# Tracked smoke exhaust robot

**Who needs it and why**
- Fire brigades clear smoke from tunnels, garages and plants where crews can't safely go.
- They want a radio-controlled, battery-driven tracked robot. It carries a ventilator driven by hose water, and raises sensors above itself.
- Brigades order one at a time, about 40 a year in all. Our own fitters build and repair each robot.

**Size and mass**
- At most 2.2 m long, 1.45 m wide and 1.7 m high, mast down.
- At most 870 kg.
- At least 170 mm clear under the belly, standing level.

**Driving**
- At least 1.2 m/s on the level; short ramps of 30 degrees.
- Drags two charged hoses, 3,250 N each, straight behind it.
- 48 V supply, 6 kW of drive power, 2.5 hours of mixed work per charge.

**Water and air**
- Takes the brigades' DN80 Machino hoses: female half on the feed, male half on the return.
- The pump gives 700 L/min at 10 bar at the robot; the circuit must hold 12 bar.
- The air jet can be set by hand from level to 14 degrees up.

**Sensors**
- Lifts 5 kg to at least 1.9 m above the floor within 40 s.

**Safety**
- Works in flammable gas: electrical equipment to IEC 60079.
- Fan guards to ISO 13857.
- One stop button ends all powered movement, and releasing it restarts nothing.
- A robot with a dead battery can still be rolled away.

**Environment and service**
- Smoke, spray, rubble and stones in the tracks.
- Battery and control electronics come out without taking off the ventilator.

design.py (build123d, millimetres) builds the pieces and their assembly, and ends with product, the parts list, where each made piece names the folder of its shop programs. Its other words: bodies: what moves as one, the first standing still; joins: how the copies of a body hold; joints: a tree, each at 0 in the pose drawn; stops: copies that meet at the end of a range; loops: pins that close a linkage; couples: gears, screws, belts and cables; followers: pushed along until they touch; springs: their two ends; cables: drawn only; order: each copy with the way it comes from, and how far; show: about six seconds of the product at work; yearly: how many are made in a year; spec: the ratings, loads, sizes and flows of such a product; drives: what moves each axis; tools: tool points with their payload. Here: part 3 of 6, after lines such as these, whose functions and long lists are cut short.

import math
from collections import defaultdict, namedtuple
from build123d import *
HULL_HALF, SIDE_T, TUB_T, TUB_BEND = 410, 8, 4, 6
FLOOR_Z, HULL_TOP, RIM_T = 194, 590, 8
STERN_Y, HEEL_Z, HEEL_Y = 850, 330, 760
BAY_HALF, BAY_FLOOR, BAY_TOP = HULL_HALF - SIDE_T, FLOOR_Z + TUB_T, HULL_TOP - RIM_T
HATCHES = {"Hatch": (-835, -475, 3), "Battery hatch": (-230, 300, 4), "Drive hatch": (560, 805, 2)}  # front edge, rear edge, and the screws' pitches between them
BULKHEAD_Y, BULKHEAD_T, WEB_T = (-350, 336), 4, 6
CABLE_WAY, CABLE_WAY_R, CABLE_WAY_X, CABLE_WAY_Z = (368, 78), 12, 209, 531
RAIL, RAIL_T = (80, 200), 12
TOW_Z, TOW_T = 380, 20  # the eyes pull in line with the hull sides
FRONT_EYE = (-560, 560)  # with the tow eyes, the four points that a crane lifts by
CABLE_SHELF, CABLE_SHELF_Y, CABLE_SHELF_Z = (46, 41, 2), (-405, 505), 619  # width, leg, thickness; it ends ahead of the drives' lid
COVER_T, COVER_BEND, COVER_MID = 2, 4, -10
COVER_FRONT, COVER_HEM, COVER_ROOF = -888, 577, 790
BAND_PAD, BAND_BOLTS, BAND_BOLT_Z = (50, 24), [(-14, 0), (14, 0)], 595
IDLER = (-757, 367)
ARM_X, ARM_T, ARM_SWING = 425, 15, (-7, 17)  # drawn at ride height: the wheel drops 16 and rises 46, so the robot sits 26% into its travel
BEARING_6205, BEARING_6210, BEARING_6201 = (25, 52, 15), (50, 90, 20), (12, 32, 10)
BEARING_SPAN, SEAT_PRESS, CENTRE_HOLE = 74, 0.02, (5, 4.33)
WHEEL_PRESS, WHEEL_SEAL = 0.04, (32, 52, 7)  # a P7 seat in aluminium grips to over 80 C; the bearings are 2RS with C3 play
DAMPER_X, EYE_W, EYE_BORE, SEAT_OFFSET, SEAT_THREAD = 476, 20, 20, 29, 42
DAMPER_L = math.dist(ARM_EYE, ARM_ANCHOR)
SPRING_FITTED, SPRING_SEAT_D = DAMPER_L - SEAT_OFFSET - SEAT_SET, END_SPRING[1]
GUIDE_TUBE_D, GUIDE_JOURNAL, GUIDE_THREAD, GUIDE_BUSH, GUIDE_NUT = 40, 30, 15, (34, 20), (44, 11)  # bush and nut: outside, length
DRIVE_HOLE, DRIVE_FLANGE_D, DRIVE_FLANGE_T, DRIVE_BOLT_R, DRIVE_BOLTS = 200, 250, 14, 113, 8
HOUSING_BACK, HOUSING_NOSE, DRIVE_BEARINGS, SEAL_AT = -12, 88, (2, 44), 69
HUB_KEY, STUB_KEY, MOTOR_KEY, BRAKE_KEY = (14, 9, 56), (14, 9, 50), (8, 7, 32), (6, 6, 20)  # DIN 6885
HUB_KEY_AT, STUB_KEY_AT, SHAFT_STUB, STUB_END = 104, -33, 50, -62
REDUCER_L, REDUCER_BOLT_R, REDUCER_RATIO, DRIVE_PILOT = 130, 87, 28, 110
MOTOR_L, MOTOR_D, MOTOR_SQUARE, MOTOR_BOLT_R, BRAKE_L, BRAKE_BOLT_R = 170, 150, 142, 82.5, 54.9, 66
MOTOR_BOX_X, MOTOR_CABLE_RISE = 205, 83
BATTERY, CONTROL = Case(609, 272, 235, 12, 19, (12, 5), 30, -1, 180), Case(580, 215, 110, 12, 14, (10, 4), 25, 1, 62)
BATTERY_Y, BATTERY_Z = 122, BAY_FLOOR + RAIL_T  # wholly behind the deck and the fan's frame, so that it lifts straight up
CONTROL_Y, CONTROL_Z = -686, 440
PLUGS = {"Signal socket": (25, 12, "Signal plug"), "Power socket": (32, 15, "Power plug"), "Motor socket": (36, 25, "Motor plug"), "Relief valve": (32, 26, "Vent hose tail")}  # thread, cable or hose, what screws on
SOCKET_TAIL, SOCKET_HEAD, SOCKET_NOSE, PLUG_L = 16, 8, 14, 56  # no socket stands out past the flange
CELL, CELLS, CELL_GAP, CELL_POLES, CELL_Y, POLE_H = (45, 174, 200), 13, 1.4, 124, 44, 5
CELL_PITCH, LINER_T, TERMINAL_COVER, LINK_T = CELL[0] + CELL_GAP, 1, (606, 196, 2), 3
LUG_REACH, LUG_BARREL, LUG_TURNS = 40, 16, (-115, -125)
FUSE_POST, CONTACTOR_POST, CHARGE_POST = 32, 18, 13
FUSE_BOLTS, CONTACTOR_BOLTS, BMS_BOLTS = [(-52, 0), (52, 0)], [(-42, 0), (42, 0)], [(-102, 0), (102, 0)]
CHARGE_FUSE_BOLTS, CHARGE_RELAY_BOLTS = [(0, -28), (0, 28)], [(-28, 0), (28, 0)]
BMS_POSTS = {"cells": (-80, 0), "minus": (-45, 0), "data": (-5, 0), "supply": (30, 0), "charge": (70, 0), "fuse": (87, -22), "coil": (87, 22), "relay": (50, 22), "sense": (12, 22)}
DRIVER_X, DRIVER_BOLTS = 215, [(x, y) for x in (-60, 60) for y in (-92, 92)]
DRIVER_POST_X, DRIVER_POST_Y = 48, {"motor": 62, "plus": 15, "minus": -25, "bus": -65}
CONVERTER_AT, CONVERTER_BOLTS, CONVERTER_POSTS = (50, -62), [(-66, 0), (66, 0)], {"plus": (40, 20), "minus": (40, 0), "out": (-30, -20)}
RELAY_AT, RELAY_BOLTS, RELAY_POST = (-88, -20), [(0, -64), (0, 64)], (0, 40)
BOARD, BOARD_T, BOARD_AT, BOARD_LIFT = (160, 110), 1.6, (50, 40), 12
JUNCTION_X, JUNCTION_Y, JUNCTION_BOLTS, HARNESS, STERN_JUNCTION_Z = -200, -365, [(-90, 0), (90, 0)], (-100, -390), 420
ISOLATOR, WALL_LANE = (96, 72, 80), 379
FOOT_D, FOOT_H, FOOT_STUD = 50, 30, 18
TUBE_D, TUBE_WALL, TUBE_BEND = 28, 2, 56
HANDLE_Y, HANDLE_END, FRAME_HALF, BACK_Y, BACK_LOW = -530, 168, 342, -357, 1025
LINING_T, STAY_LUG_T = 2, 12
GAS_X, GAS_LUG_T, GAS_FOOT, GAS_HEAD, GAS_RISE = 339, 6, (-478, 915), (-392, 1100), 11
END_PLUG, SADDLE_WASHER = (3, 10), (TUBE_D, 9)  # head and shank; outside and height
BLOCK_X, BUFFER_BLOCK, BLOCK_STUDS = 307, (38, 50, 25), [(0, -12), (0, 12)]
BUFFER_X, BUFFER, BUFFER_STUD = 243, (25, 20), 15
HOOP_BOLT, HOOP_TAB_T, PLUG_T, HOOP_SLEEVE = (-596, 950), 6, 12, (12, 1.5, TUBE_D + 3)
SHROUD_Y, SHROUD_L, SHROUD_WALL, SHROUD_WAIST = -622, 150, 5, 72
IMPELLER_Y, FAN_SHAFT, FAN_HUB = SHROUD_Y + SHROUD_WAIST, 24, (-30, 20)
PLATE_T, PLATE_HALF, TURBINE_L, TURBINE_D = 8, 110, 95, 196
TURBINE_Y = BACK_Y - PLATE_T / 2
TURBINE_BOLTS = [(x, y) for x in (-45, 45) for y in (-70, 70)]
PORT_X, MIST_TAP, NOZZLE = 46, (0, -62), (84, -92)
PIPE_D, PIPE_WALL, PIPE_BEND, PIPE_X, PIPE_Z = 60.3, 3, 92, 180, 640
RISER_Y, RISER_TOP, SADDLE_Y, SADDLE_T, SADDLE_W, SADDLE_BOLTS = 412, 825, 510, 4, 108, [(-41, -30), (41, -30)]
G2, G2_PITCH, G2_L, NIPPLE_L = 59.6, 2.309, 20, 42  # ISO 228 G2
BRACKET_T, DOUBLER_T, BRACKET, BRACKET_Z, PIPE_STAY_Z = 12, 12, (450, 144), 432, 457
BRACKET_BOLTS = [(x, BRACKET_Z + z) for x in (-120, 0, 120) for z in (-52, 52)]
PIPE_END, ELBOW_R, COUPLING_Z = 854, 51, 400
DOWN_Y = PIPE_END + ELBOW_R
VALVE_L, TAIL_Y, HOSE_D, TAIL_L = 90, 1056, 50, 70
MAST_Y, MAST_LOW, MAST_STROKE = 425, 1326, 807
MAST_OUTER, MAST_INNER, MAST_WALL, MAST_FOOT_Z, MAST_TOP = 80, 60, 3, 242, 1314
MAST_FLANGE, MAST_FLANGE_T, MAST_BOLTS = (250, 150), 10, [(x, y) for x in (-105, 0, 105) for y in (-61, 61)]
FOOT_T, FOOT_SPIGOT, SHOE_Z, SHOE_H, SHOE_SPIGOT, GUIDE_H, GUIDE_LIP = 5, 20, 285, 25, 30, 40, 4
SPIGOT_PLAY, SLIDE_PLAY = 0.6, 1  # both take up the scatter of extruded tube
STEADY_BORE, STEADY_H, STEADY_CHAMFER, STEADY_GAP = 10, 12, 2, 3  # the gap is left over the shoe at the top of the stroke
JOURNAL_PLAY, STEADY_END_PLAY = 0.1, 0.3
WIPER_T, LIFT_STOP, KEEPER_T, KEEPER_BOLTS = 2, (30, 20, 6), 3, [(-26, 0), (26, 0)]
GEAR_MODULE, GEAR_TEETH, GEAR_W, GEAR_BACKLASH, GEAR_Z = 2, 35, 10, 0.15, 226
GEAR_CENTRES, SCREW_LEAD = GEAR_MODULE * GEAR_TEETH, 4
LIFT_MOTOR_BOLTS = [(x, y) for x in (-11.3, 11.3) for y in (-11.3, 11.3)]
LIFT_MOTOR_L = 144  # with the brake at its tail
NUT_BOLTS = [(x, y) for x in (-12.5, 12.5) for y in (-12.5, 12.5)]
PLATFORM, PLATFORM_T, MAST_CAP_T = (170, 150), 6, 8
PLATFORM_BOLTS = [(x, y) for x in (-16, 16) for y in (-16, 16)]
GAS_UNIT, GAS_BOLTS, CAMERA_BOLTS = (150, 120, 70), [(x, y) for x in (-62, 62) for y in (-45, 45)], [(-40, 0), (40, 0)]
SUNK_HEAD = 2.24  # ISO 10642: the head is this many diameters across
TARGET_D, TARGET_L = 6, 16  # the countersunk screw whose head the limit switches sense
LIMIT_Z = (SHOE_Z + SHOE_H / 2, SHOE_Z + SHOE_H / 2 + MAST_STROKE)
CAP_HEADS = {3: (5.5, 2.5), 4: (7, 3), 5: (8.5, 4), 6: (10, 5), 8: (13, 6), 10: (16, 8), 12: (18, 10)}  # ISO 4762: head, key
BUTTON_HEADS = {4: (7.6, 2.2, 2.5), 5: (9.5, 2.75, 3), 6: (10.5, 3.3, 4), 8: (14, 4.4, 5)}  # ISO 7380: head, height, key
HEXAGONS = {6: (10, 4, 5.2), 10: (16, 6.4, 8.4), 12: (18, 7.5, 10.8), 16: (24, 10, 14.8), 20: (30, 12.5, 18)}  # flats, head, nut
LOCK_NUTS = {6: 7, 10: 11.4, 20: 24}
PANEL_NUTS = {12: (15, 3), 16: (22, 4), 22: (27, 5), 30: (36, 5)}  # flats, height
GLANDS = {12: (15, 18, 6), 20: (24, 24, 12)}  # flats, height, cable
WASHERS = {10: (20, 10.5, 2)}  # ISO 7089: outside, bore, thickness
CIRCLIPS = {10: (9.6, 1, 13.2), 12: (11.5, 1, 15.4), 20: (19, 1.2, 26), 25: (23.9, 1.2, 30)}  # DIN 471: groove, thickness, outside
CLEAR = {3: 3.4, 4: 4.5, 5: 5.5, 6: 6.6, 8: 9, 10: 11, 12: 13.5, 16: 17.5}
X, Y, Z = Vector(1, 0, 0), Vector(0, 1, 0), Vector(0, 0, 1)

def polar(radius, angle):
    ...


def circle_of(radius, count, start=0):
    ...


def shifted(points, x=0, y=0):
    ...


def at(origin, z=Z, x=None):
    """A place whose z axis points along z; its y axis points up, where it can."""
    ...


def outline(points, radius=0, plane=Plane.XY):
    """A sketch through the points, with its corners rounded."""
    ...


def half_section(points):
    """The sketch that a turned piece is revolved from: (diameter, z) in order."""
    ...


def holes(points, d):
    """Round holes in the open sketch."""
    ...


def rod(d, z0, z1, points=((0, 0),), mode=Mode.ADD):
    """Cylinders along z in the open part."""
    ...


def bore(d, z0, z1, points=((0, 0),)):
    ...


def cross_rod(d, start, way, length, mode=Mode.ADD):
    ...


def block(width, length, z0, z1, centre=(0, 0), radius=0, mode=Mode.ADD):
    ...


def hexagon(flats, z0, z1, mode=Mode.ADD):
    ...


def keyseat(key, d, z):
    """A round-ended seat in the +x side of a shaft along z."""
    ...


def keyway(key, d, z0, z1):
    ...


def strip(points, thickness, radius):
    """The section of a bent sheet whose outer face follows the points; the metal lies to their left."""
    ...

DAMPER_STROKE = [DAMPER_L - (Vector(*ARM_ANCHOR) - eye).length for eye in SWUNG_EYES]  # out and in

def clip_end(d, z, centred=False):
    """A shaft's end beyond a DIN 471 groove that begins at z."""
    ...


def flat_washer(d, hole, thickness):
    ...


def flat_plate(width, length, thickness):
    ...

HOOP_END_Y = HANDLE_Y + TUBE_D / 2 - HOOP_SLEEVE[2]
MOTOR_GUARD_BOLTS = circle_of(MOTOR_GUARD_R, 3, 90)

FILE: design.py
def make_pipe_bracket():
    """Takes the drag of both hoses into the stern; its tongue holds the rear cover."""
    half = [(BRACKET[0] / 2, BRACKET_Z - BRACKET[1] / 2), (BRACKET[0] / 2, BRACKET_Z + BRACKET[1] / 2), (30, BRACKET_Z + BRACKET[1] / 2), (30, BAND_BOLT_Z + 14)]
    with BuildPart() as bracket:
        with BuildSketch():
            add(outline(half + [(-x, z) for x, z in half[::-1]], 12))
            holes(BRACKET_BOLTS, CLEAR[12])
            holes(shifted(BAND_BOLTS, 0, BAND_BOLT_Z), 6)
        extrude(amount=BRACKET_T)
    return bracket.part


def make_pipe_stay():
    """A shelf on the bracket that holds both down pipes."""
    pipe, ear = DOWN_Y - STERN_Y - BRACKET_T, BRACKET[0] / 2 - PIPE_X
    half = [(PIPE_X + ear, 0), (PIPE_X + ear, pipe + ear), (PIPE_X - ear, pipe + ear), (PIPE_X - 2 * ear, pipe)]
    with BuildPart() as stay:
        with BuildSketch() as plan:
            Polygon(*half, *[(-x, y) for x, y in half[::-1]], align=None)
            fillet(plan.vertices().filter_by(lambda v: v.Y > 1), 30)
            holes([(-PIPE_X, pipe), (PIPE_X, pipe)], PIPE_D + 0.4)
        extrude(amount=BRACKET_T)
    return stay.part


def make_pipe_saddle():
    """An angle whose foot lies along -x; z runs across the pipe."""
    rise = PIPE_Z - HULL_TOP
    with BuildPart() as saddle:
        extrude(strip([(-45, 0), (0, 0), (0, rise + 40)], SADDLE_T, SADDLE_T + 2), SADDLE_W / 2, both=True)
        cross_rod(PIPE_D + 0.4, (0, rise, 0), -X, SADDLE_T, Mode.SUBTRACT)
        for across, along in SADDLE_BOLTS:
            cross_rod(CLEAR[8], (along, 0, across), Y, SADDLE_T, Mode.SUBTRACT)
    return saddle.part


# ======================================================================== Sensor mast
MAST_BORE, INNER_BORE = MAST_OUTER - 2 * MAST_WALL, MAST_INNER - 2 * MAST_WALL
INNER_Z, INNER_TOP = SHOE_Z + SHOE_H, MAST_LOW - PLATFORM_T - MAST_CAP_T
LIFT_STOP_Z = MAST_TOP - GUIDE_H - MAST_STROKE - LIFT_STOP[1] / 2
MAST_SPIGOT, INNER_SPIGOT, SHOE_W = MAST_BORE - SPIGOT_PLAY, INNER_BORE - SPIGOT_PLAY, MAST_BORE - SLIDE_PLAY
MAST_SCREW_Z = (MAST_FOOT_Z + FOOT_SPIGOT / 2, MAST_TOP - GUIDE_H / 2)


def square_tube(width, length):
    with BuildSketch() as sketch:
        Rectangle(width, width)
        Rectangle(width - 2 * MAST_WALL, width - 2 * MAST_WALL, mode=Mode.SUBTRACT)
    extrude(sketch.sketch, length)


def side_holes(d, width, z, depth):
    """A hole into each of the two faces that look along y."""
    for way in (-1, 1):
        cross_rod(d, (0, way * width / 2, z), Y * -way, depth, Mode.SUBTRACT)


def make_mast_tube():
    with BuildPart() as tube:
        square_tube(MAST_OUTER, MAST_TOP - MAST_FOOT_Z)
        for z in MAST_SCREW_Z:
            side_holes(CLEAR[5], MAST_OUTER, z - MAST_FOOT_Z, MAST_WALL)
        for z in LIMIT_Z:
            cross_rod(8, (-MAST_OUTER / 2, 0, z - MAST_FOOT_Z), X, MAST_WALL, Mode.SUBTRACT)
    return tube.part


def make_lift_tube():
    with BuildPart() as tube:
        square_tube(MAST_INNER, INNER_TOP - INNER_Z)
        side_holes(CLEAR[5], MAST_INNER, SHOE_SPIGOT / 2, MAST_WALL)
    return tube.part


def make_lift_stop():
    """Meets the guide at the top of the stroke."""
    return flat_plate(*LIFT_STOP)


def make_mast_flange():
    with BuildPart() as flange:
        with BuildSketch():
            RectangleRounded(*MAST_FLANGE, 14)
            Rectangle(MAST_OUTER + 0.3, MAST_OUTER + 0.3, mode=Mode.SUBTRACT)
            holes(MAST_BOLTS, CLEAR[8])
        extrude(amount=MAST_FLANGE_T)
    return flange.part


FOOT_PLAN, FOOT_SHIFT, SPIGOT_CORNER = (140, MAST_OUTER), 30, 5


def make_mast_foot():
    """Plugs the tube, seats the screw's 6201 bearing and carries the gear motor."""
    with BuildPart() as foot:
        block(*FOOT_PLAN, -FOOT_T, 0, (FOOT_SHIFT, 0), SPIGOT_CORNER)
        block(MAST_SPIGOT, MAST_SPIGOT, 0, FOOT_SPIGOT, radius=SPIGOT_CORNER)
        bore(BEARING_6201[1] - SEAT_PRESS, FOOT_SPIGOT - BEARING_6201[2], FOOT_SPIGOT)
        bore(25, -FOOT_T, FOOT_SPIGOT, [(0, 0), (GEAR_CENTRES, 0)])
        bore(CLEAR[4], -FOOT_T, 0, shifted(LIFT_MOTOR_BOLTS, GEAR_CENTRES))
        bore(5, FOOT_SPIGOT - 11, FOOT_SPIGOT, KEEPER_BOLTS)
        side_holes(5, MAST_SPIGOT, FOOT_SPIGOT / 2, 11)
    return foot.part


def make_bearing_keeper():
    """Holds the bearing's outer ring down when the screw pulls."""
    with BuildPart() as keeper:
        with BuildSketch():
            RectangleRounded(66, 40, 8)
            holes([(0, 0)], 27)
            holes(KEEPER_BOLTS, CLEAR[5])
        extrude(amount=KEEPER_T)
    return keeper.part


def make_lift_shoe():
    """Slides in the mast tube; it carries the nut, and the steel target of both limit switches."""
    with BuildPart() as shoe:
        block(SHOE_W, SHOE_W, 0, SHOE_H, radius=SPIGOT_CORNER)
        block(INNER_SPIGOT, INNER_SPIGOT, SHOE_H, SHOE_H + SHOE_SPIGOT, radius=SPIGOT_CORNER)
        bore(24, 0, SHOE_H + SHOE_SPIGOT)
        bore(4, 0, 14, NUT_BOLTS)
        side_holes(5, INNER_SPIGOT, SHOE_H + SHOE_SPIGOT / 2, INNER_SPIGOT / 2)
        with Locations(at((-SHOE_W / 2, 0, SHOE_H / 2), -X)):
            CounterSinkHole(TARGET_D / 2, SUNK_HEAD * TARGET_D / 2, TARGET_L + 4, counter_sink_angle=90)
    return shoe.part


STEADY_D, STEADY_Z = INNER_BORE - SLIDE_PLAY, INNER_Z + SHOE_SPIGOT + MAST_STROKE + STEADY_GAP
STEADY_CLIP_Z = STEADY_Z + STEADY_H + STEADY_END_PLAY


def make_screw_steady():
    """Runs on the lead screw's top journal and slides in the lift tube, so that the screw cannot whip"""
    with BuildPart() as steady:
        rod(STEADY_D, 0, STEADY_H)
        chamfer(steady.edges().filter_by(GeomType.CIRCLE), STEADY_CHAMFER)
        bore(STEADY_BORE, 0, STEADY_H)
        chamfer(steady.edges().filter_by(GeomType.CIRCLE).group_by(SortBy.RADIUS)[0], 0.5)
    return steady.part


GUIDE_BORE, GUIDE_RELIEF = MAST_INNER + SLIDE_PLAY, 7
GUIDE_CORNERS = [(x * (GUIDE_BORE / 2 - 1.5), y * (GUIDE_BORE / 2 - 1.5)) for x in (-1, 1) for y in (-1, 1)]


def make_lift_guide():
    """Guides the lift tube at the mast's top; z points down from its lip."""
    with BuildPart() as guide:
        block(MAST_OUTER, MAST_OUTER, -GUIDE_LIP, 0, radius=SPIGOT_CORNER)
        block(MAST_SPIGOT, MAST_SPIGOT, 0, GUIDE_H, radius=SPIGOT_CORNER)
        block(GUIDE_BORE, GUIDE_BORE, -GUIDE_LIP, GUIDE_H, radius=5.5, mode=Mode.SUBTRACT)
        bore(GUIDE_RELIEF, -GUIDE_LIP, GUIDE_H, GUIDE_CORNERS)
        side_holes(6, MAST_SPIGOT, GUIDE_H / 2, 8)
    return guide.part


def make_mast_wiper():
    """Hugs the lift tube and keeps rain out of the mast."""
    with BuildPart() as wiper:
        with BuildSketch():
            RectangleRounded(MAST_OUTER, MAST_OUTER, SPIGOT_CORNER)
            Rectangle(MAST_INNER - 0.6, MAST_INNER - 0.6, mode=Mode.SUBTRACT)
        extrude(amount=WIPER_T)
    return wiper.part


def make_lift_cap():
    with BuildPart() as cap:
        with BuildSketch():
            Rectangle(MAST_INNER - 1, MAST_INNER - 1)
            holes(PLATFORM_BOLTS, 6)
        extrude(amount=MAST_CAP_T)
    return cap.part


def make_sensor_platform():
    with BuildPart() as platform:
        with BuildSketch():
            RectangleRounded(*PLATFORM, 12)
            holes(PLATFORM_BOLTS + GAS_BOLTS, CLEAR[6])
        extrude(amount=PLATFORM_T)
    return platform.part


def gear_blank():
    with BuildPart() as blank:
        revolve(half_section([(9, -GEAR_W), (23, -GEAR_W), (24, 0.5 - GEAR_W), (24, 0), (GEAR_MODULE * (GEAR_TEETH + 2), 0), (GEAR_MODULE * (GEAR_TEETH + 2), GEAR_W),
                              (9, GEAR_W), (8, GEAR_W - 0.5), (8, 0.5 - GEAR_W)]), Axis.Z)
        cross_rod(4, (0, 0, -GEAR_W / 2), Y, 12, Mode.SUBTRACT)
    return blank.part


def make_lift_gear():
    """A 20 degree spur gear; a set screw in its hub bears on the shaft's flat."""
    pitch_r = GEAR_MODULE * GEAR_TEETH / 2
    base_r, root_r, tip_r = pitch_r * math.cos(math.radians(20)), pitch_r - 1.25 * GEAR_MODULE, pitch_r + GEAR_MODULE + 0.3

    def half_gap(r):
        involute = lambda radius: math.tan(a := math.acos(min(base_r / radius, 1))) - a
        return math.degrees((math.pi * GEAR_MODULE / 2 + GEAR_BACKLASH) / (2 * pitch_r) - involute(pitch_r) + involute(r))

    flank = [polar(r, half_gap(r)) for r in (root_r, pitch_r - 1.2, pitch_r, pitch_r + 1.2, tip_r)]
    with BuildPart() as gear:
        add(gear_blank())
        with BuildSketch(mode=Mode.PRIVATE) as gap:
            with BuildLine():
                Spline(*flank)
                Spline(*[(x, -y) for x, y in flank])
                for x, y in (flank[0], flank[-1]):
                    Line((x, y), (x, -y))
            make_face()
        with BuildSketch():
            with PolarLocations(0, GEAR_TEETH, 180 / GEAR_TEETH):
                add(gap.sketch)
        extrude(amount=GEAR_W, mode=Mode.SUBTRACT)
    return gear.part


# ======================================================================== Standard parts
def shank(d, length):
    return [(0, -length), (d - 1.2, -length), (d, 0.6 - length), (d, 0)]


def make_cap_screw(d, length):
    head, key = CAP_HEADS[d]
    with BuildPart() as screw:
        revolve(half_section([*shank(d, length), (head, 0), (head, 0.9 * d), (head - 0.2 * d, d), (0, d)]), Axis.Z)
        hexagon(key, 0.45 * d, d, Mode.SUBTRACT)
    return screw.part


def make_button_screw(d, length):
    head, height, key = BUTTON_HEADS[d]
    with BuildPart() as screw:
        revolve(half_section([*shank(d, length), (head, 0), (head, 0.15 * height), (0.8 * head, 0.65 * height), (1.25 * key, height), (0, height)]), Axis.Z)
        hexagon(key, 0.35 * height, height, Mode.SUBTRACT)
    return screw.part


def make_countersunk_screw(d, length):
    with BuildPart() as screw:
        revolve(half_section([*shank(d, length)[:-1], (d, (d - SUNK_HEAD * d) / 2), (SUNK_HEAD * d, 0), (0, 0)]), Axis.Z)
        hexagon(2 * d / 3, -0.4 * d, 0, Mode.SUBTRACT)
    return screw.part


def make_bolt(d, length):
    with BuildPart() as bolt:
        revolve(half_section([*shank(d, length), (0, 0)]), Axis.Z)
        hexagon(HEXAGONS[d][0], 0, HEXAGONS[d][1])
    return bolt.part


def make_set_screw(d, length):
    with BuildPart() as screw:
        revolve(half_section([*shank(d, length), (0, 0)]), Axis.Z)
        hexagon(d / 2, -0.45 * d, 0, Mode.SUBTRACT)
    return screw.part


def make_eye_bolt():
    """The ring and collar of DIN 580 M10."""
    with BuildPart() as bolt:
        revolve(half_section([*shank(10, BATTERY.screw_l), (25, 0), (25, 4), (6, 8), (0, 8)]), Axis.Z)
        with Locations(at((0, 0, 23), Y)):
            Torus(17.5, 5)
    return bolt.part


def hexagon_nut(d, flats, height):
    with BuildPart() as nut:
        hexagon(flats, 0, height)
        bore(d, 0, height)
    return nut.part


def make_nut(d):
    return hexagon_nut(d, HEXAGONS[d][0], HEXAGONS[d][2])


def make_lock_nut(d):
    flats, _, height = HEXAGONS[d]
    with BuildPart() as nut:
        hexagon(flats, 0, height)
        revolve(half_section([(0, height), (0.94 * flats, height), (0.8 * flats, LOCK_NUTS[d]), (0, LOCK_NUTS[d])]), Axis.Z)
        bore(d, 0, LOCK_NUTS[d])
    return nut.part

def make_panel_nut(d):
    return hexagon_nut(d, *PANEL_NUTS[d])


def make_recoil_nut():
    """Slotted for a hook spanner."""
    outside, height = GUIDE_NUT
    with BuildPart() as nut:
        with BuildSketch():
            Circle(outside / 2)
            holes([(0, 0)], GUIDE_JOURNAL)
            with PolarLocations(outside / 2, 4):
                Rectangle(4, 5, mode=Mode.SUBTRACT)
        extrude(amount=height)
    return nut.part


def make_insert(d):
    with BuildPart() as insert:
        rod(d + 1, -SHROUD_WALL, 0)
        bore(d, -SHROUD_WALL, 0)
    return insert.part


def make_washer(d):
    return flat_washer(*WASHERS[d])


def make_friction_washer():
    return flat_washer(28, 10.2, LINING_T)


def make_lamp_seal():
    with BuildPart() as ring:
        Torus((75 + 4) / 2, 2)
    return ring.part


def make_edge_trim():
    """A rubber channel along x on a bulkhead's edge, which lies at z = 0."""
    length = CABLE_WAY[0] - 2 * CABLE_WAY_R
    with BuildPart() as trim:
        block(length, BULKHEAD_T + 4, -8, 2)
        block(length, BULKHEAD_T, -8, 0, mode=Mode.SUBTRACT)
    return trim.part


def make_cable_lug():
    """The wire leaves along x."""
    with BuildPart() as lug:
        rod(20, 0, LINK_T)
        block(22, LUG_BARREL, 0, LINK_T, (11, 0))
        cross_rod(LUG_BARREL, (LUG_REACH - 22, 0, LUG_BARREL / 2 + 0.2), X, 22)
        bore(6.4, 0, LINK_T)
    return lug.part


def make_circlip(d):
    groove, thickness, outside = CIRCLIPS[d]
    with BuildPart() as clip:
        with BuildSketch():
            Circle(outside / 2)
            with Locations((0, -groove / 2 - 2.4)):
                RectangleRounded(12, 4.6, 1.5)
            holes([(0, 0)], groove)
            holes([(-4, -groove / 2 - 2.2), (4, -groove / 2 - 2.2)], 2)
            Rectangle(4, outside, align=(Align.CENTER, Align.MAX), mode=Mode.SUBTRACT)
        extrude(amount=thickness)
    return clip.part


def ring_split(bearing):
    return bearing[0] + 0.32 * (bearing[1] - bearing[0])


def make_inner_ring(bearing):
    return flat_washer(ring_split(bearing), bearing[0], bearing[2])


def make_outer_ring(bearing):
    """With its balls and seals."""
    return flat_washer(bearing[1], ring_split(bearing) + 0.5, bearing[2])


def make_flanged_bush(d, size):
    outside, length, flange, lip = size
    with BuildPart() as bush:
        revolve(half_section([(d + 0.06, lip), (flange, lip), (flange, 0), (outside, 0), (outside, lip + 1 - length), (outside - 0.8, lip - length), (d + 0.06, lip - length)]), Axis.Z)
    return bush.part


def make_guide_bush():
    return flat_washer(GUIDE_BUSH[0], GUIDE_JOURNAL + 0.08, GUIDE_BUSH[1])


def make_shaft_seal():
    with BuildPart() as seal:
        revolve(half_section([(70, 0), (90, 0), (90, 10), (86, 10), (86, 2.5), (77, 2.5), (77, 8), (70, 8), (70, 6), (72, 4), (70, 1.5)]), Axis.Z)
    return seal.part


def make_wheel_seal():
    """A cassette: its lips run on a sleeve of its own."""
    inside, outside, width = WHEEL_SEAL
    with BuildPart() as seal:
        revolve(half_section([(inside, 0), (44, 0), (44, 1.5), (47, 1.5), (47, 0), (outside, 0), (outside, width), (inside, width)]), Axis.Z)
    return seal.part


def make_wheel_cap():
    _, outside, width = WHEEL_SEAL
    with BuildPart() as cap:
        revolve(half_section([(outside - 4, 0), (outside, 0), (outside, width), (0, width), (0, width - 1.5), (outside - 4, width - 1.5)]), Axis.Z)
    return cap.part


def make_pipe_elbow():
    """From the origin along z, it turns toward -y."""
    with BuildPart() as elbow:
        with BuildSketch():
            Circle(PIPE_D / 2)
            holes([(0, 0)], PIPE_D - 2 * PIPE_WALL)
        revolve(axis=Axis((0, -ELBOW_R, 0), X), revolution_arc=90)
    return elbow.part


def make_key(key):
    width, height, length = key
    with BuildPart() as part:
        with BuildSketch():
            SlotOverall(length, width)
        extrude(amount=height)
    return part.part


def make_gland(d):
    flats, height, cable = GLANDS[d]
    with BuildPart() as gland:
        revolve(half_section([(0, -6), (d, -6), (d, 0), (flats - 2, 0), (flats - 2, height - 4), (cable + 3, height), (0, height)]), Axis.Z)
        hexagon(flats, 0, 5)
        hexagon(flats, 8, height - 5)
        bore(cable + 0.4, -6, height)
    return gland.part


def make_board_spacer():
    with BuildPart() as spacer:
        hexagon(5.5, 0, BOARD_LIFT)
        rod(3, -5, 0)
        bore(3, BOARD_LIFT - 7, BOARD_LIFT)
    return spacer.part


def make_rubber_foot():
    with BuildPart() as foot:
        rod(FOOT_D, 0, FOOT_H)
        rod(10, -FOOT_STUD, FOOT_H + FOOT_STUD)
    return foot.part


def make_round_buffer():
    with BuildPart() as buffer:
        rod(BUFFER[0], 0, BUFFER[1])
        fillet(buffer.edges().group_by(Axis.Z)[-1], 6)
        rod(6, -BUFFER_STUD, 0)
    return buffer.part


def make_buffer_block():
    with BuildPart() as buffer:
        block(*BUFFER_BLOCK[:2], 0, BUFFER_BLOCK[2], radius=5)
        fillet(buffer.edges().group_by(Axis.Z)[-1], 3)
        rod(6, -BUFFER_STUD, 0, BLOCK_STUDS)
    return buffer.part


def make_end_plug():
    head, shank = END_PLUG
    bore_d = TUBE_D - 2 * TUBE_WALL
    with BuildPart() as plug:
        revolve(half_section([(0, 0), (bore_d - 5, 0), (bore_d - 5, -shank), (bore_d - 1.5, -shank), (bore_d + 0.04, 1 - shank), (bore_d + 0.04, 0), (TUBE_D, 0), (TUBE_D, head), (0, head)]), Axis.Z)
        fillet(plug.edges().group_by(Axis.Z)[-1], 2)
    return plug.part


def make_saddle_washer():
    """Seats the hoop's square end on the round handle; z = 0 is its flat face."""
    outside, height = SADDLE_WASHER
    with BuildPart() as washer:
        rod(outside, 0, height)
        bore(HOOP_SLEEVE[0] + 0.4, 0, height)
        cross_rod(TUBE_D, (-outside, 0, HANDLE_Y - HOOP_END_Y), X, 2 * outside, Mode.SUBTRACT)
    return washer.part


def make_shoulder_screw():
    """ISO 7379; z = 0 is the end of its shoulder."""
    with BuildPart() as screw:
        revolve(half_section([*shank(8, 13), (9.98, 0), (9.98, 10), (16, 10), (16, 17), (0, 17)]), Axis.Z)
        hexagon(5, 12.8, 17, Mode.SUBTRACT)
    return screw.part


def make_clamping_lever():
    with BuildPart() as lever:
        revolve(half_section([*shank(10, 20), (16, 0), (16, 8), (22, 8), (22, 31), (0, 31)]), Axis.Z)
        cross_rod(12, (0, 0, 22), (1, 0, 0.25), 78)
    return lever.part


# ======================================================================== Bought units
def make_damper_body():
    """The upper eye is at the origin, its pin along x."""
    with BuildPart() as body:
        revolve(half_section([(0, -8), (18, -8), (18, -18), (SEAT_THREAD, -18), (SEAT_THREAD, -125), (14.2, -125), (14.2, -115), (32, -115), (32, -26), (0, -26)]), Axis.Z)
        cross_rod(31, (-EYE_W / 2, 0, 0), X, EYE_W)
        cross_rod(EYE_BORE, (-EYE_W, 0, 0), X, 2 * EYE_W, Mode.SUBTRACT)
    return body.part


def make_damper_rod():
    """With its piston, rebound buffer, bump stop and spring seat, drawn at ride height."""
    seat, buffer, bump = SEAT_OFFSET - DAMPER_L, -115 - DAMPER_STROKE[0], -125 - DAMPER_STROKE[1]
    with BuildPart() as piston:
        revolve(half_section([(0, 8 - DAMPER_L), (18, 8 - DAMPER_L), (18, seat - 8), (SPRING_SEAT_D, seat - 4), (SPRING_SEAT_D, seat), (36, seat), (32, bump), (14, bump),
                              (14, buffer), (26, buffer), (26, buffer + 8), (31.8, buffer + 8), (31.8, buffer + 20), (0, buffer + 20)]), Axis.Z)
        cross_rod(31, (-EYE_W / 2, 0, -DAMPER_L), X, EYE_W)
        cross_rod(EYE_BORE, (-EYE_W, 0, -DAMPER_L), X, 2 * EYE_W, Mode.SUBTRACT)
    return piston.part


MOTOR_BOLTS, BRAKE_BOLTS, ENCODER_BOLTS = circle_of(MOTOR_BOLT_R, 4, 45), circle_of(BRAKE_BOLT_R, 3), [(-34, 0), (34, 0)]
MOTOR_SHAFT, MOTOR_KEY_AT, MOTOR_BOX_TOP = 24, 25, 96
BRAKE_D, BRAKE_SHAFT, BRAKE_KEY_AT = 148, 20, -MOTOR_L - 13
MOTOR_BOX_AT = MOTOR_BOX_X - (HULL_HALF + HOUSING_BACK - REDUCER_L)


def make_reducer_case():
    """z = 0 is its output flange."""
    with BuildPart() as case:
        rod(DRIVE_PILOT - 0.05, 0, 5)
        rod(DRIVE_HOLE - 6, -14, 0)
        rod(MOTOR_D, -REDUCER_L, -14)
        block(MOTOR_SQUARE, MOTOR_SQUARE, -REDUCER_L, 26 - REDUCER_L, radius=14)
        bore(70.3, -36, 5)
        bore(90.3, -30, -8)
        bore(56.3, -108, -96)
        bore(128, -92, -36)
        bore(44.3, -REDUCER_L, -92)
        bore(DRIVE_PILOT, -REDUCER_L, 4 - REDUCER_L)
        bore(CLEAR[10], -14, 0, circle_of(REDUCER_BOLT_R, 4))
        bore(10, -REDUCER_L, 26 - REDUCER_L, MOTOR_BOLTS)
    return case.part


def make_reducer_output():
    """Hollow shaft, bearing, carrier and planets, without their teeth."""
    with BuildPart() as output:
        rod(70, -48, 4)
        rod(90, -29.9, -8.1)
        rod(118, -54, -40)
        rod(48, -78, -54, circle_of(39, 3))
        bore(SHAFT_STUB, -52, 4)
        keyway(STUB_KEY, SHAFT_STUB, -52, 4)
    return output.part


def make_reducer_input():
    """Coupling sleeve, bearing and sun."""
    with BuildPart() as sun:
        rod(44, 5 - REDUCER_L, -80)
        rod(56, -107.9, -96.1)
        rod(29, -80, -55)
        bore(MOTOR_SHAFT, 5 - REDUCER_L, 47 - REDUCER_L)
        keyway(MOTOR_KEY, MOTOR_SHAFT, 5 - REDUCER_L, 47 - REDUCER_L)
    return sun.part


def make_motor_stator():
    """z = 0 is its flange; the terminal box is on top."""
    with BuildPart() as stator:
        rod(DRIVE_PILOT - 0.05, 0, 3.5)
        block(MOTOR_SQUARE, MOTOR_SQUARE, -16, 0, radius=14)
        rod(MOTOR_D - 14, -MOTOR_L, -16)
        rod(BRAKE_D, -MOTOR_L, 22 - MOTOR_L)
        for z in range(32 - MOTOR_L, -30, 16):
            rod(MOTOR_D - 4, z, z + 6)
        block(44, 34, MOTOR_BOX_AT - 30, MOTOR_BOX_AT + 30, (0, MOTOR_BOX_TOP - 17), 4)
        bore(81, 22 - MOTOR_L, -22)
        bore(30.2, -MOTOR_L, 3.5)
        bore(CLEAR[10], -16, 0, MOTOR_BOLTS)
        bore(6, -MOTOR_L, 16 - MOTOR_L, BRAKE_BOLTS)
    return stator.part


def make_motor_rotor():
    with BuildPart() as rotor:
        revolve(half_section([(0, 45), (MOTOR_SHAFT - 2, 45), (MOTOR_SHAFT - 0.03, 44), (MOTOR_SHAFT - 0.03, 3), (30, 3), (30, -26), (80, -26), (80, 26 - MOTOR_L), (30, 26 - MOTOR_L),
                              (30, -MOTOR_L), (BRAKE_SHAFT - 0.02, -MOTOR_L), (BRAKE_SHAFT - 0.02, -MOTOR_L - 26), (12, -MOTOR_L - 26), (12, -MOTOR_L - BRAKE_L - 18), (0, -MOTOR_L - BRAKE_L - 18)]), Axis.Z)
        keyseat(MOTOR_KEY, MOTOR_SHAFT, MOTOR_KEY_AT)
        keyseat(BRAKE_KEY, BRAKE_SHAFT, BRAKE_KEY_AT)
    return rotor.part


def make_brake_body():
    """Coil and armature in a closed case; z = 0 bolts to the motor's tail."""
    with BuildPart() as body:
        rod(BRAKE_D, 0, BRAKE_L)
        bore(121, 0, 10.2)
        bore(43, 0, BRAKE_L)
        bore(6.4, 0, BRAKE_L, BRAKE_BOLTS)
        bore(4, BRAKE_L - 10, BRAKE_L, ENCODER_BOLTS)
    return body.part


def make_brake_disc():
    with BuildPart() as disc:
        rod(119, 0.1, 10.1)
        rod(42, 0.1, 25)
        bore(BRAKE_SHAFT, 0, 25)
        keyway(BRAKE_KEY, BRAKE_SHAFT, 0, 25)
    return disc.part


def make_encoder_body():
    with BuildPart() as body:
        rod(56, 0, 24)
        block(80, 14, 0, 3, radius=4)
        bore(20.3, 0, 20)
        bore(CLEAR[4], 0, 3, ENCODER_BOLTS)
    return body.part


def make_encoder_hub():
    with BuildPart() as hub:
        rod(20, 1, 18)
        bore(12, 1, 18)
    return hub.part


def make_cell():
    with BuildPart() as cell:
        block(CELL[0], CELL[1], 0, CELL[2], radius=3)
        rod(18, CELL[2], CELL[2] + POLE_H, [(0, -CELL_POLES / 2), (0, CELL_POLES / 2)])
        bore(6, CELL[2] - 5, CELL[2] + POLE_H, [(0, -CELL_POLES / 2), (0, CELL_POLES / 2)])
    return cell.part


def footed_box(size, bolts, hole, posts=()):
    """A unit on a foot plate 4 thick; posts are its terminals: (diameter, x, y)."""
    with BuildPart() as unit:
        block(size[0], size[1], 0, size[2], radius=4)
        block(*[2 * max(abs(p[k]) for p in bolts) + 14 for k in (0, 1)], 0, 4, radius=4)
        bore(hole, 0, 4, bolts)
        for d, x, y in posts:
            rod(d, size[2], size[2] + 8, [(x, y)])
    return unit.part


def make_fuse():
    return footed_box((92, 36, 36), FUSE_BOLTS, CLEAR[4], [(20, -FUSE_POST, 0), (20, FUSE_POST, 0)])


def make_contactor():
    return footed_box((64, 60, 66), CONTACTOR_BOLTS, CLEAR[4], [(20, -CONTACTOR_POST, 0), (20, CONTACTOR_POST, 0)])


def make_charge_fuse():
    return footed_box((24, 44, 36), CHARGE_FUSE_BOLTS, CLEAR[4], [(12, 0, -CHARGE_POST), (12, 0, CHARGE_POST)])


def make_charge_relay():
    return footed_box((42, 36, 42), CHARGE_RELAY_BOLTS, CLEAR[4], [(12, -CHARGE_POST, 0), (12, CHARGE_POST, 0)])


def make_safety_relay():
    """A 22.5 module, lying on its side."""
    return footed_box((99, 114, 22.5), RELAY_BOLTS, CLEAR[4], [(16, *RELAY_POST)])


def make_battery_manager():
    return footed_box((190, 64, 40), BMS_BOLTS, CLEAR[4], [(16, x, y) for x, y in BMS_POSTS.values()])


def make_motor_driver():
    power = [(16, x, DRIVER_POST_Y[pole]) for x in (-DRIVER_POST_X, DRIVER_POST_X) for pole in ("plus", "minus")]
    return footed_box((140, 170, 48), DRIVER_BOLTS, CLEAR[4], [(30, 0, DRIVER_POST_Y["motor"]), (10, 0, DRIVER_POST_Y["bus"]), *power])


def make_converter():
    return footed_box((116, 70, 36), CONVERTER_BOLTS, CLEAR[4], [(10, x, y) for x, y in CONVERTER_POSTS.values()])


def make_junction_box():
    return footed_box((160, 110, 50), JUNCTION_BOLTS, CLEAR[6])


def make_radio():
    return footed_box((160, 110, 44), JUNCTION_BOLTS, CLEAR[6])


def make_isolator():
    """z = 0 bears on the inside of the stern."""
    with BuildPart() as switch:
        block(*ISOLATOR[:2], -ISOLATOR[2], 0, radius=8)
        rod(30, 0, 16)
        rod(12, 16, 26)
        block(10, 26, 26, 46, radius=4)
    return switch.part


def stern_fitting(passage=0):
    with BuildPart() as fitting:
        rod(44, 0, 6)
        rod(38, 6, 26)
        rod(30, -30, 0)
        if passage:
            bore(passage, -30, 24)
    return fitting.part


def make_charging_socket():
    return stern_fitting()


def make_release_socket():
    """A rescuer's 24 V lead frees both brakes here, so that a dead robot rolls on its tracks."""
    return stern_fitting()


def make_vent_outlet():
    return stern_fitting(19)


def make_case_socket(piece):
    """z = 0 bears on a case's wall; its plug screws onto its nose."""
    d = PLUGS[piece][0]
    with BuildPart() as socket:
        rod(d, -SOCKET_TAIL, SOCKET_HEAD + SOCKET_NOSE)
        hexagon(d + 8, 0, SOCKET_HEAD)
    return socket.part


def make_case_plug(socket):
    """Coupling nut, body and cable grip; z = 0 bears on its socket's hexagon."""
    d, lead, _ = PLUGS[socket]
    with BuildPart() as plug:
        revolve(half_section([(d, 0), (d + 9, 0), (d + 9, 24), (d + 2, 26), (d + 2, 42), (lead + 8, 44), (lead + 8, PLUG_L), (0, PLUG_L), (0, SOCKET_NOSE + 1), (d, SOCKET_NOSE + 1)]), Axis.Z)
    return plug.part


def make_stop_body():
    with BuildPart() as body:
        rod(29.5, 0, 11)
        rod(22, -14, 0)
        block(14, 14, -47, -14)
    return body.part


def make_stop_head():
    with BuildPart() as head:
        revolve(half_section([(0, 11), (18, 11), (18, 20), (40, 22), (40, 32), (28, 39), (0, 39)]), Axis.Z)
    return head.part


def make_antenna():
    with BuildPart() as antenna:
        revolve(half_section([(0, -14), (16, -14), (16, 0), (28, 0), (28, 14), (15, 34), (13, 110), (7, 130), (5, 380), (0, 380)]), Axis.Z)
    return antenna.part


def turned_hexagon(flats, height):
    """A sensor's hexagon, from z = 0, with its corners turned off and chamfered."""
    corners = round(1.11 * flats)
    hexagon(flats, 0, height)
    revolve(half_section([(0, 0), (corners, 0), (corners, height - 1.5), (flats - 1, height), (0, height)]), Axis.Z, mode=Mode.INTERSECT)


def make_range_sensor():
    with BuildPart() as sensor:
        turned_hexagon(35, 8)
        rod(32, 8, 10)
        rod(30, -50, 0)
        bore(27, 4, 10)
    return sensor.part


def make_range_window():
    with BuildPart() as window:
        revolve(half_section([(0, 4), (27, 4), (27, 15), (25, 16), (18, 16), (16, 12), (0, 12)]), Axis.Z)
    return window.part


def make_dome_camera():
    with BuildPart() as camera:
        rod(37, 0, 4)
        rod(30, -45, 0)
    return camera.part


def make_camera_dome():
    with BuildPart() as dome:
        with Locations((0, 0, 2)):
            Sphere(16.5)
        split(bisect_by=Plane.XY.offset(4))
    return dome.part


def make_thermometer():
    with BuildPart() as sensor:
        turned_hexagon(23, 6)
        revolve(half_section([(0, 6), (18, 6), (18, 11), (16, 12), (0, 12)]), Axis.Z)
        rod(16, -40, 0)
        bore(7, 5, 12)
    return sensor.part


def make_lamp_glass():
    with BuildPart() as glass:
        rod(74.6, -6, -1)
    return glass.part


def make_led_lens():
    with BuildPart() as lens:
        revolve(half_section([(7, 0), (9, 0), (13, 10), (13, 12), (0, 12), (0, 3), (7, 3)]), Axis.Z)
    return lens.part


def make_gas_tube():
    """The upper ball's middle is the origin, its stud along x."""
    with BuildPart() as tube:
        revolve(half_section([(0, -5), (10, -5), (10, -18), (18, -20), (18, -160), (8.2, -160), (8.2, -24), (0, -24)]), Axis.Z)
        cross_rod(16, (-7, 0, 0), X, 10)
        Sphere(5.1, mode=Mode.SUBTRACT)
    return tube.part


def make_gas_rod():
    with BuildPart() as piston:
        revolve(half_section([(0, 5), (10, 5), (10, 18), (8, 18), (8, 159), (0, 159)]), Axis.Z)
        cross_rod(16, (-7, 0, 0), X, 10)
        Sphere(5.1, mode=Mode.SUBTRACT)
    return piston.part


def make_ball_stud():
    with BuildPart() as stud:
        hexagon(8, 0, 3.8)
        rod(5.4, 0, GAS_RISE)
        rod(6, -12.5, 0)
        with Locations((0, 0, GAS_RISE)):
            Sphere(5)
    return stud.part


TURBINE_NOSE = TURBINE_Y - IMPELLER_Y + FAN_HUB[0]  # from the motor's back to the shaft's shoulder
FAN_KEY_AT, FAN_SHAFT_END = TURBINE_NOSE + 24, TURBINE_NOSE + FAN_HUB[1] - FAN_HUB[0] - 2
PORTS, MIST_COCK_L = [(-PORT_X, 0), (PORT_X, 0)], 62


def make_turbine_case():
    """z = 0 is its back, with the G2 inlet and outlet and the tap for the mist."""
    with BuildPart() as case:
        revolve(half_section([(0, 0), (TURBINE_D - 10, 0), (TURBINE_D, 5), (TURBINE_D, 78), (TURBINE_D - 36, TURBINE_L), (84, TURBINE_L), (68, TURBINE_NOSE - 6), (35.2, TURBINE_NOSE - 6),
                              (35.2, 82), (164, 74), (164, 28), (0, 28)]), Axis.Z)
        bore(G2, 0, G2_L + 2, PORTS)
        bore(48, 0, 29, PORTS)
        bore(10, 0, 20, TURBINE_BOLTS)
        bore(12, 0, 29, [MIST_TAP])
        bore(3, TURBINE_L - 8, TURBINE_L, MOTOR_GUARD_BOLTS)
    return case.part


def make_turbine_rotor():
    with BuildPart() as rotor:
        revolve(half_section([(0, 32), (50, 32), (50, 62), (156, 62), (156, 70), (35, 70), (35, TURBINE_NOSE), (FAN_SHAFT - 0.03, TURBINE_NOSE), (FAN_SHAFT - 0.03, FAN_SHAFT_END - 1),
                              (FAN_SHAFT - 2, FAN_SHAFT_END), (0, FAN_SHAFT_END)]), Axis.Z)
        with BuildSketch(Plane.XY.offset(32)):
            with PolarLocations(60, 12):
                Rectangle(36, 4, rotation=25)
        extrude(amount=30)
        keyseat(MOTOR_KEY, FAN_SHAFT, FAN_KEY_AT)
        bore(8, FAN_SHAFT_END - 20, FAN_SHAFT_END)
    return rotor.part


def make_mist_nozzle():
    """z = 0 bears on the motor plate's front."""
    with BuildPart() as nozzle:
        hexagon(22, 0, 8)
        revolve(half_section([(0, -26), (16, -26), (16, 8), (13, 8), (13, 70), (22, 70), (22, 86), (16, 92), (0, 92)]), Axis.Z)
        bore(8, -26, 84)
        bore(3, 84, 92)
    return nozzle.part


def make_mist_cock():
    with BuildPart() as cock:
        rod(12, -10, 0)
        hexagon(16, 0, 16)
        rod(19, 16, 44)
        rod(15, 44, MIST_COCK_L)
        cross_rod(10, (0, 0, 30), Y, 18)
        block(6, 10, 18, 42, (0, 22), 2)
        bore(8, -10, MIST_COCK_L)
    return cock.part


def make_motor_tail():
    """A G2 hose tail with its swaged ferrule."""
    with BuildPart() as tail:
        rod(G2, -G2_L, 0)
        hexagon(65, 0, 22)
        rod(58, 22, TAIL_L)
        bore(42, -G2_L, TAIL_L)
    return tail.part


def make_riser_tail():
    """The same with a G2 swivel nut; z = 0 meets the nipple's end."""
    with BuildPart() as tail:
        hexagon(70, 4 - G2_L, 12)
        rod(58, 12, TAIL_L - 10)
        bore(G2, -G2_L, 0)
        bore(42, 0, TAIL_L)
    return tail.part


def valve_body():
    """G2 female at z = 0, male at the far end."""
    hexagon(70, 4 - G2_L, 10)
    revolve(half_section([(0, 10), (70, 10), (88, 22), (88, 54), (70, VALVE_L - G2_L - 12), (70, VALVE_L - G2_L), (G2, VALVE_L - G2_L), (G2, VALVE_L), (0, VALVE_L)]), Axis.Z)
    bore(G2, -G2_L, 0)
    bore(48, 0, VALVE_L)


def make_motor_valve():
    with BuildPart() as valve:
        valve_body()
        cross_rod(30, (0, 34, 38), Y, 22)
        block(70, 56, 2, 74, (0, 82), 8)
    return valve.part


def make_return_valve():
    with BuildPart() as valve:
        valve_body()
    return valve.part


COUPLING_L = TAIL_Y - DOWN_Y - ELBOW_R - NIPPLE_L


def make_inlet_coupling():
    """The female half of a DN80 Machino coupling, in its rubber guard: three sprung claws drop behind the lip of the supply hose's male end."""
    end, seal = COUPLING_L, 14
    with BuildPart() as coupling:
        revolve(half_section([(G2, 2 - G2_L), (80, 2 - G2_L), (80, 0), (104, 6), (104, 20), (122, 22), (130, 26), (130, end - 4), (122, end), (96, end), (90, end - 3),
                              (90, seal), (72, seal), (48, 0), (G2, 0)]), Axis.Z)
        claw = revolve(half_section([(83, seal + 14), (92, seal + 14), (92, seal + 22), (90, seal + 22), (83, seal + 16)]), Axis.Z, 50, mode=Mode.PRIVATE)
        with PolarLocations(0, 3):
            add(claw)
    return coupling.part


def make_hose_coupling():
    """The male half of a DN80 Machino coupling, on the return."""
    end = COUPLING_L
    with BuildPart() as coupling:
        revolve(half_section([(G2, 2 - G2_L), (80, 2 - G2_L), (80, 0), (104, 2), (104, 10), (88, 12), (88, end - 22), (82, end - 22), (82, end - 14), (89, end - 14), (84, end),
                              (72, end), (72, 14), (48, 0), (G2, 0)]), Axis.Z)
    return coupling.part


def flatted_end(z0, z1):
    """An 8 mm shaft's flat, toward +y."""
    block(8, 2, z0, z1, (0, 4), mode=Mode.SUBTRACT)


SCREW_SHOULDER, SHAFT_LOW, NUT_FLANGE = MAST_FOOT_Z + FOOT_SPIGOT, MAST_FOOT_Z - 22, 8


def make_lead_screw():
    """Tr16 x 4; z = 0 is the shoulder on its bearing, and the top journal carries the steady."""
    with BuildPart() as screw:
        top, journal = STEADY_Z - SCREW_SHOULDER, STEADY_BORE - JOURNAL_PLAY
        rod(16, 0, top)
        revolve(half_section([(0, top), (journal, top), *clip_end(journal, STEADY_CLIP_Z - SCREW_SHOULDER)]), Axis.Z)
        seat, (groove, clip, _) = -BEARING_6201[2], CIRCLIPS[BEARING_6201[0]]
        rod(BEARING_6201[0], seat, 0)
        rod(groove, seat - clip - 0.1, seat)
        rod(BEARING_6201[0], GEAR_Z + GEAR_W - SCREW_SHOULDER, seat - clip - 0.1)
        rod(7.98, SHAFT_LOW - SCREW_SHOULDER, 0)
        flatted_end(SHAFT_LOW - SCREW_SHOULDER, GEAR_Z + GEAR_W - SCREW_SHOULDER)
    return screw.part


def make_lead_nut():
    with BuildPart() as nut:
        rod(46, -NUT_FLANGE, 0)
        rod(23.9, 0, 28)
        bore(16.2, -NUT_FLANGE, 28)
        bore(CLEAR[4], -NUT_FLANGE, 0, NUT_BOLTS)
    return nut.part


def make_lift_motor():
    """z = 0 is its front face; it stands on it."""
    with BuildPart() as motor:
        rod(42, 0, LIFT_MOTOR_L)
        rod(24.9, -2.5, 0)
        bore(8.1, -2.5, 10)
        bore(4, 0, 8, LIFT_MOTOR_BOLTS)
    return motor.part


def make_lift_motor_shaft():
    with BuildPart() as shaft:
        rod(7.98, SHAFT_LOW - MAST_FOOT_Z, 9.8)
        flatted_end(SHAFT_LOW - MAST_FOOT_Z, GEAR_Z + GEAR_W - MAST_FOOT_Z)
    return shaft.part


def make_limit_switch():
    with BuildPart() as switch:
        rod(8, -MAST_WALL + 0.3, 24)
        hexagon(13, 0, 4)
    return switch.part


def make_gas_unit():
    """Eight sensor caps on its back; microphone and humidity probe on its sides."""
    width, length, height = GAS_UNIT
    with BuildPart() as unit:
        block(width, length, 0, height, radius=10)
        block(60, 60, 0, 8, radius=4, mode=Mode.SUBTRACT)
        for x in (-48, -16, 16, 48):
            for z in (20, 50):
                cross_rod(22, (x, length / 2, z), Y, 12)
        for way in (-1, 1):
            cross_rod(16, (way * width / 2, 0, height / 2), X * way, 16)
        bore(6, 0, 14, GAS_BOLTS)
        bore(6, height - 14, height, CAMERA_BOLTS)
    return unit.part


def make_mast_camera():
    with BuildPart() as camera:
        block(96, 40, 0, 4, radius=6)
        block(30, 40, 4, 12)
        cross_rod(58, (0, -65, 36), Y, 130)
        cross_rod(46, (0, -65, 36), Y, 8, Mode.SUBTRACT)
        bore(CLEAR[6], 0, 4, CAMERA_BOLTS)
    return camera.part


# ======================================================================== Where each copy stands, and how it gets there
PLACES, BODIES, STANDARD = defaultdict(list), defaultdict(list, hull=[]), {}
JOINS, JOINTS, LOOPS, STOPS, COUPLES, SPRINGS, FOLLOWERS = [], [], [], [], [], [], []
SIDES = {1: "left", -1: "right"}
HERE, ROOF = Location(), Pos(0, 0, COVER_ROOF + COVER_T)


def copy(piece, place=HERE, body="hull"):
    PLACES[piece].append(place)
    BODIES[body].append(name := f"{piece}-{len(PLACES[piece])}")
    return name


def copies(piece, places, body="hull"):
    return [copy(piece, place, body) for place in places]


def join(how, one, *others):
    JOINS.extend([other, one, how] for other in others)


def put(names, way=None, travel=0, **more):
    step = {"put": [names] if isinstance(names, str) else names, **more}
    return step if way is None else {**step, "from": [round(v, 6) for v in Vector(way)], "travel": travel}


def group(name, steps, way=None, travel=0, **more):
    return [{"group": name, "steps": steps}, put("@" + name, way, travel, **more)]


def axis_of(place):
    return Plane(place).z_dir


def spots(place, points, z=0, flip=False):
    """Places at points (x, y) of a place, at its height z; flipped ones look the other way."""
    return [place * Pos(x, y, z) * Rot(180 * flip, 0, 0) for x, y in points]


def screws(kind, d, length, places, body="hull", grade=""):
    """Each goes in with medium threadlocker, which also seals those that pass into the hull; it is not listed as a join"""
    piece = f"{kind} M{d}x{length} {grade}".strip()
    STANDARD[piece] = {"Cap screw": "ISO4762", "Button screw": "ISO7380", "Countersunk screw": "ISO10642", "Bolt": "ISO4017", "Set screw": "ISO4026"}[kind] + piece[len(kind):]
    STANDARD[piece] += " A2" * (kind == "Button screw" or kind == "Cap screw" and d <= 6)
    return put(copies(piece, places, body), axis_of(places[0]), length + 2)


def nuts(d, places, travel, body="hull", kind="Lock nut"):
    STANDARD[f"{kind} M{d}"] = {"Lock nut": "ISO7040", "Nut": "ISO4032"}[kind] + f" M{d}"
    return put(copies(f"{kind} M{d}", places, body), axis_of(places[0]), travel)


def washers(d, places, body="hull"):
    STANDARD[f"Washer M{d}"] = f"ISO7089 M{d}"
    return copies(f"Washer M{d}", places, body)


def by_hatch(step, y, reach=0):
    """The same step for what lies in the hull at y: it is reached through the hatch of that bay; reach: its least first move."""
    front, back, _ = list(HATCHES.values())[sum(y > wall for wall in BULKHEAD_Y)]
    shift = min(max(y, front + 20), back - 20) - y
    return put(step["put"], path=[[v * max(step["travel"], reach) for v in step["from"]], *[[0, shift, 0]] * bool(shift), [0, 0, HULL_TOP - FLOOR_Z]])


def through_panel(names, d, place, thickness, reach, body="hull"):
    """A unit goes in from outside, and its nut on from behind."""
    nut = copy(f"Panel nut M{d}", spots(place, [(0, 0)], -thickness, True)[0], body)
    return [put(names, axis_of(place), reach + 5), put(nut, -axis_of(place), reach)]


def bearing(size, place, inner_body, outer_body):
    return [copy(f"Bearing {size} inner ring", place, inner_body), copy(f"Bearing {size} outer ring", place, outer_body)]


def joint(name, kind, on, point, axis, **more):
    JOINTS.append({"name": name, "type": kind, "on": on, "moves": name, "at": list(point), "axis": list(axis), **more})


def outward(side, x, point):
    """On one side, at a point (y, z), looking outward."""
    return at((side * x, *point), X * side)


def lengthwise(side, x, thickness, point=(0, 0), angle=0):
    """For a plate drawn in (y, z) whose inner face lies at x."""
    return at((x if side > 0 else -x - thickness, *point), X) * Rot(0, 0, angle)


def facing_front(y, x=0, z=0):
    return at((x, y, z), -Y)


def of_side(piece, side):
    """The name of a copy that each side has once."""
    return f"{piece}-{list(SIDES).index(side) + 1}"


def bearing_angle(a, b):
    return math.degrees(math.atan2(b[1] - a[1], b[0] - a[0]))


def build_hull():
    """A MAG weldment, coated as one."""
    tub = copy("Hull tub", at((0, 0, 0), X))
    sides = {s: copy("Hull side", lengthwise(s, BAY_HALF, SIDE_T)) for s in SIDES}
    bulkheads = copies("Bulkhead", [facing_front(y + BULKHEAD_T / 2) for y in BULKHEAD_Y])
    doubler = copy("Stern doubler", facing_front(STERN_Y - TUB_T, z=BRACKET_Z))
    steps = [put(tub), put(doubler, -Y, 20), *[put(sides[s], X * s, 50) for s in SIDES], put(bulkheads, Z, 400)]
    webs = copies("Column web", [Pos(0, BULKHEAD_Y[0] + way * BULKHEAD_T / 2, 0) * at((-way * WEB_T / 2, 0, 0), X * way) for way in (-1, 1)])
    steps += [put(webs, Z, 400)]
    join("weld", tub, doubler, *sides.values(), *bulkheads, *webs)
    join("weld", bulkheads[0], *webs)
    for s, side in sides.items():
        rails = copies("Case rail", [Pos(0, y, z - RAIL_T) * Rot(0, 0, 90 - 90 * s) for y, z in ((BATTERY_Y, BATTERY_Z), (CONTROL_Y, CONTROL_Z))])
        bed = copy("Slider bed", lengthwise(s, HULL_HALF, ARM_X - HULL_HALF, IDLER))
        eye = copy("Tow eye", lengthwise(s, HULL_HALF - TOW_T, TOW_T, (STERN_Y, TOW_Z)))
        join("weld", side, *bulkheads, *rails, bed, eye)
        join("weld", tub, eye, rails[0])
        steps += [put(rails, Z, 400), put(bed, X * s, 30), put(eye, Y, 30)]
    rim = copy("Hull rim", Pos(0, 0, BAY_TOP))
    join("weld", rim, tub, *sides.values(), *bulkheads, *webs)
    steps += [put(rim, Z, 50)]
    for s, side in sides.items():
        eye = copy("Tow eye", lengthwise(s, HULL_HALF, TOW_T, FRONT_EYE, 90))
        shelf = copy("Cable shelf", at((s * HULL_HALF, sum(CABLE_SHELF_Y) / 2, CABLE_SHELF_Z), -Y * s))
        join("weld", eye, side, rim)
        join("weld", shelf, rim)
        steps += [put([eye, shelf], X * s, 30)]
    for bulkhead, y, way in zip(bulkheads, BULKHEAD_Y, (1, -1)):
        trims = copies("Edge trim", [Pos(s * CABLE_WAY_X, y, CABLE_WAY_Z - CABLE_WAY[1] / 2) for s in SIDES])
        join("glue", bulkhead, *trims)
        steps += [put(trims, path=[[0, 0, 20], [0, 200 * way, 0], [0, 0, 150]])]
    return steps
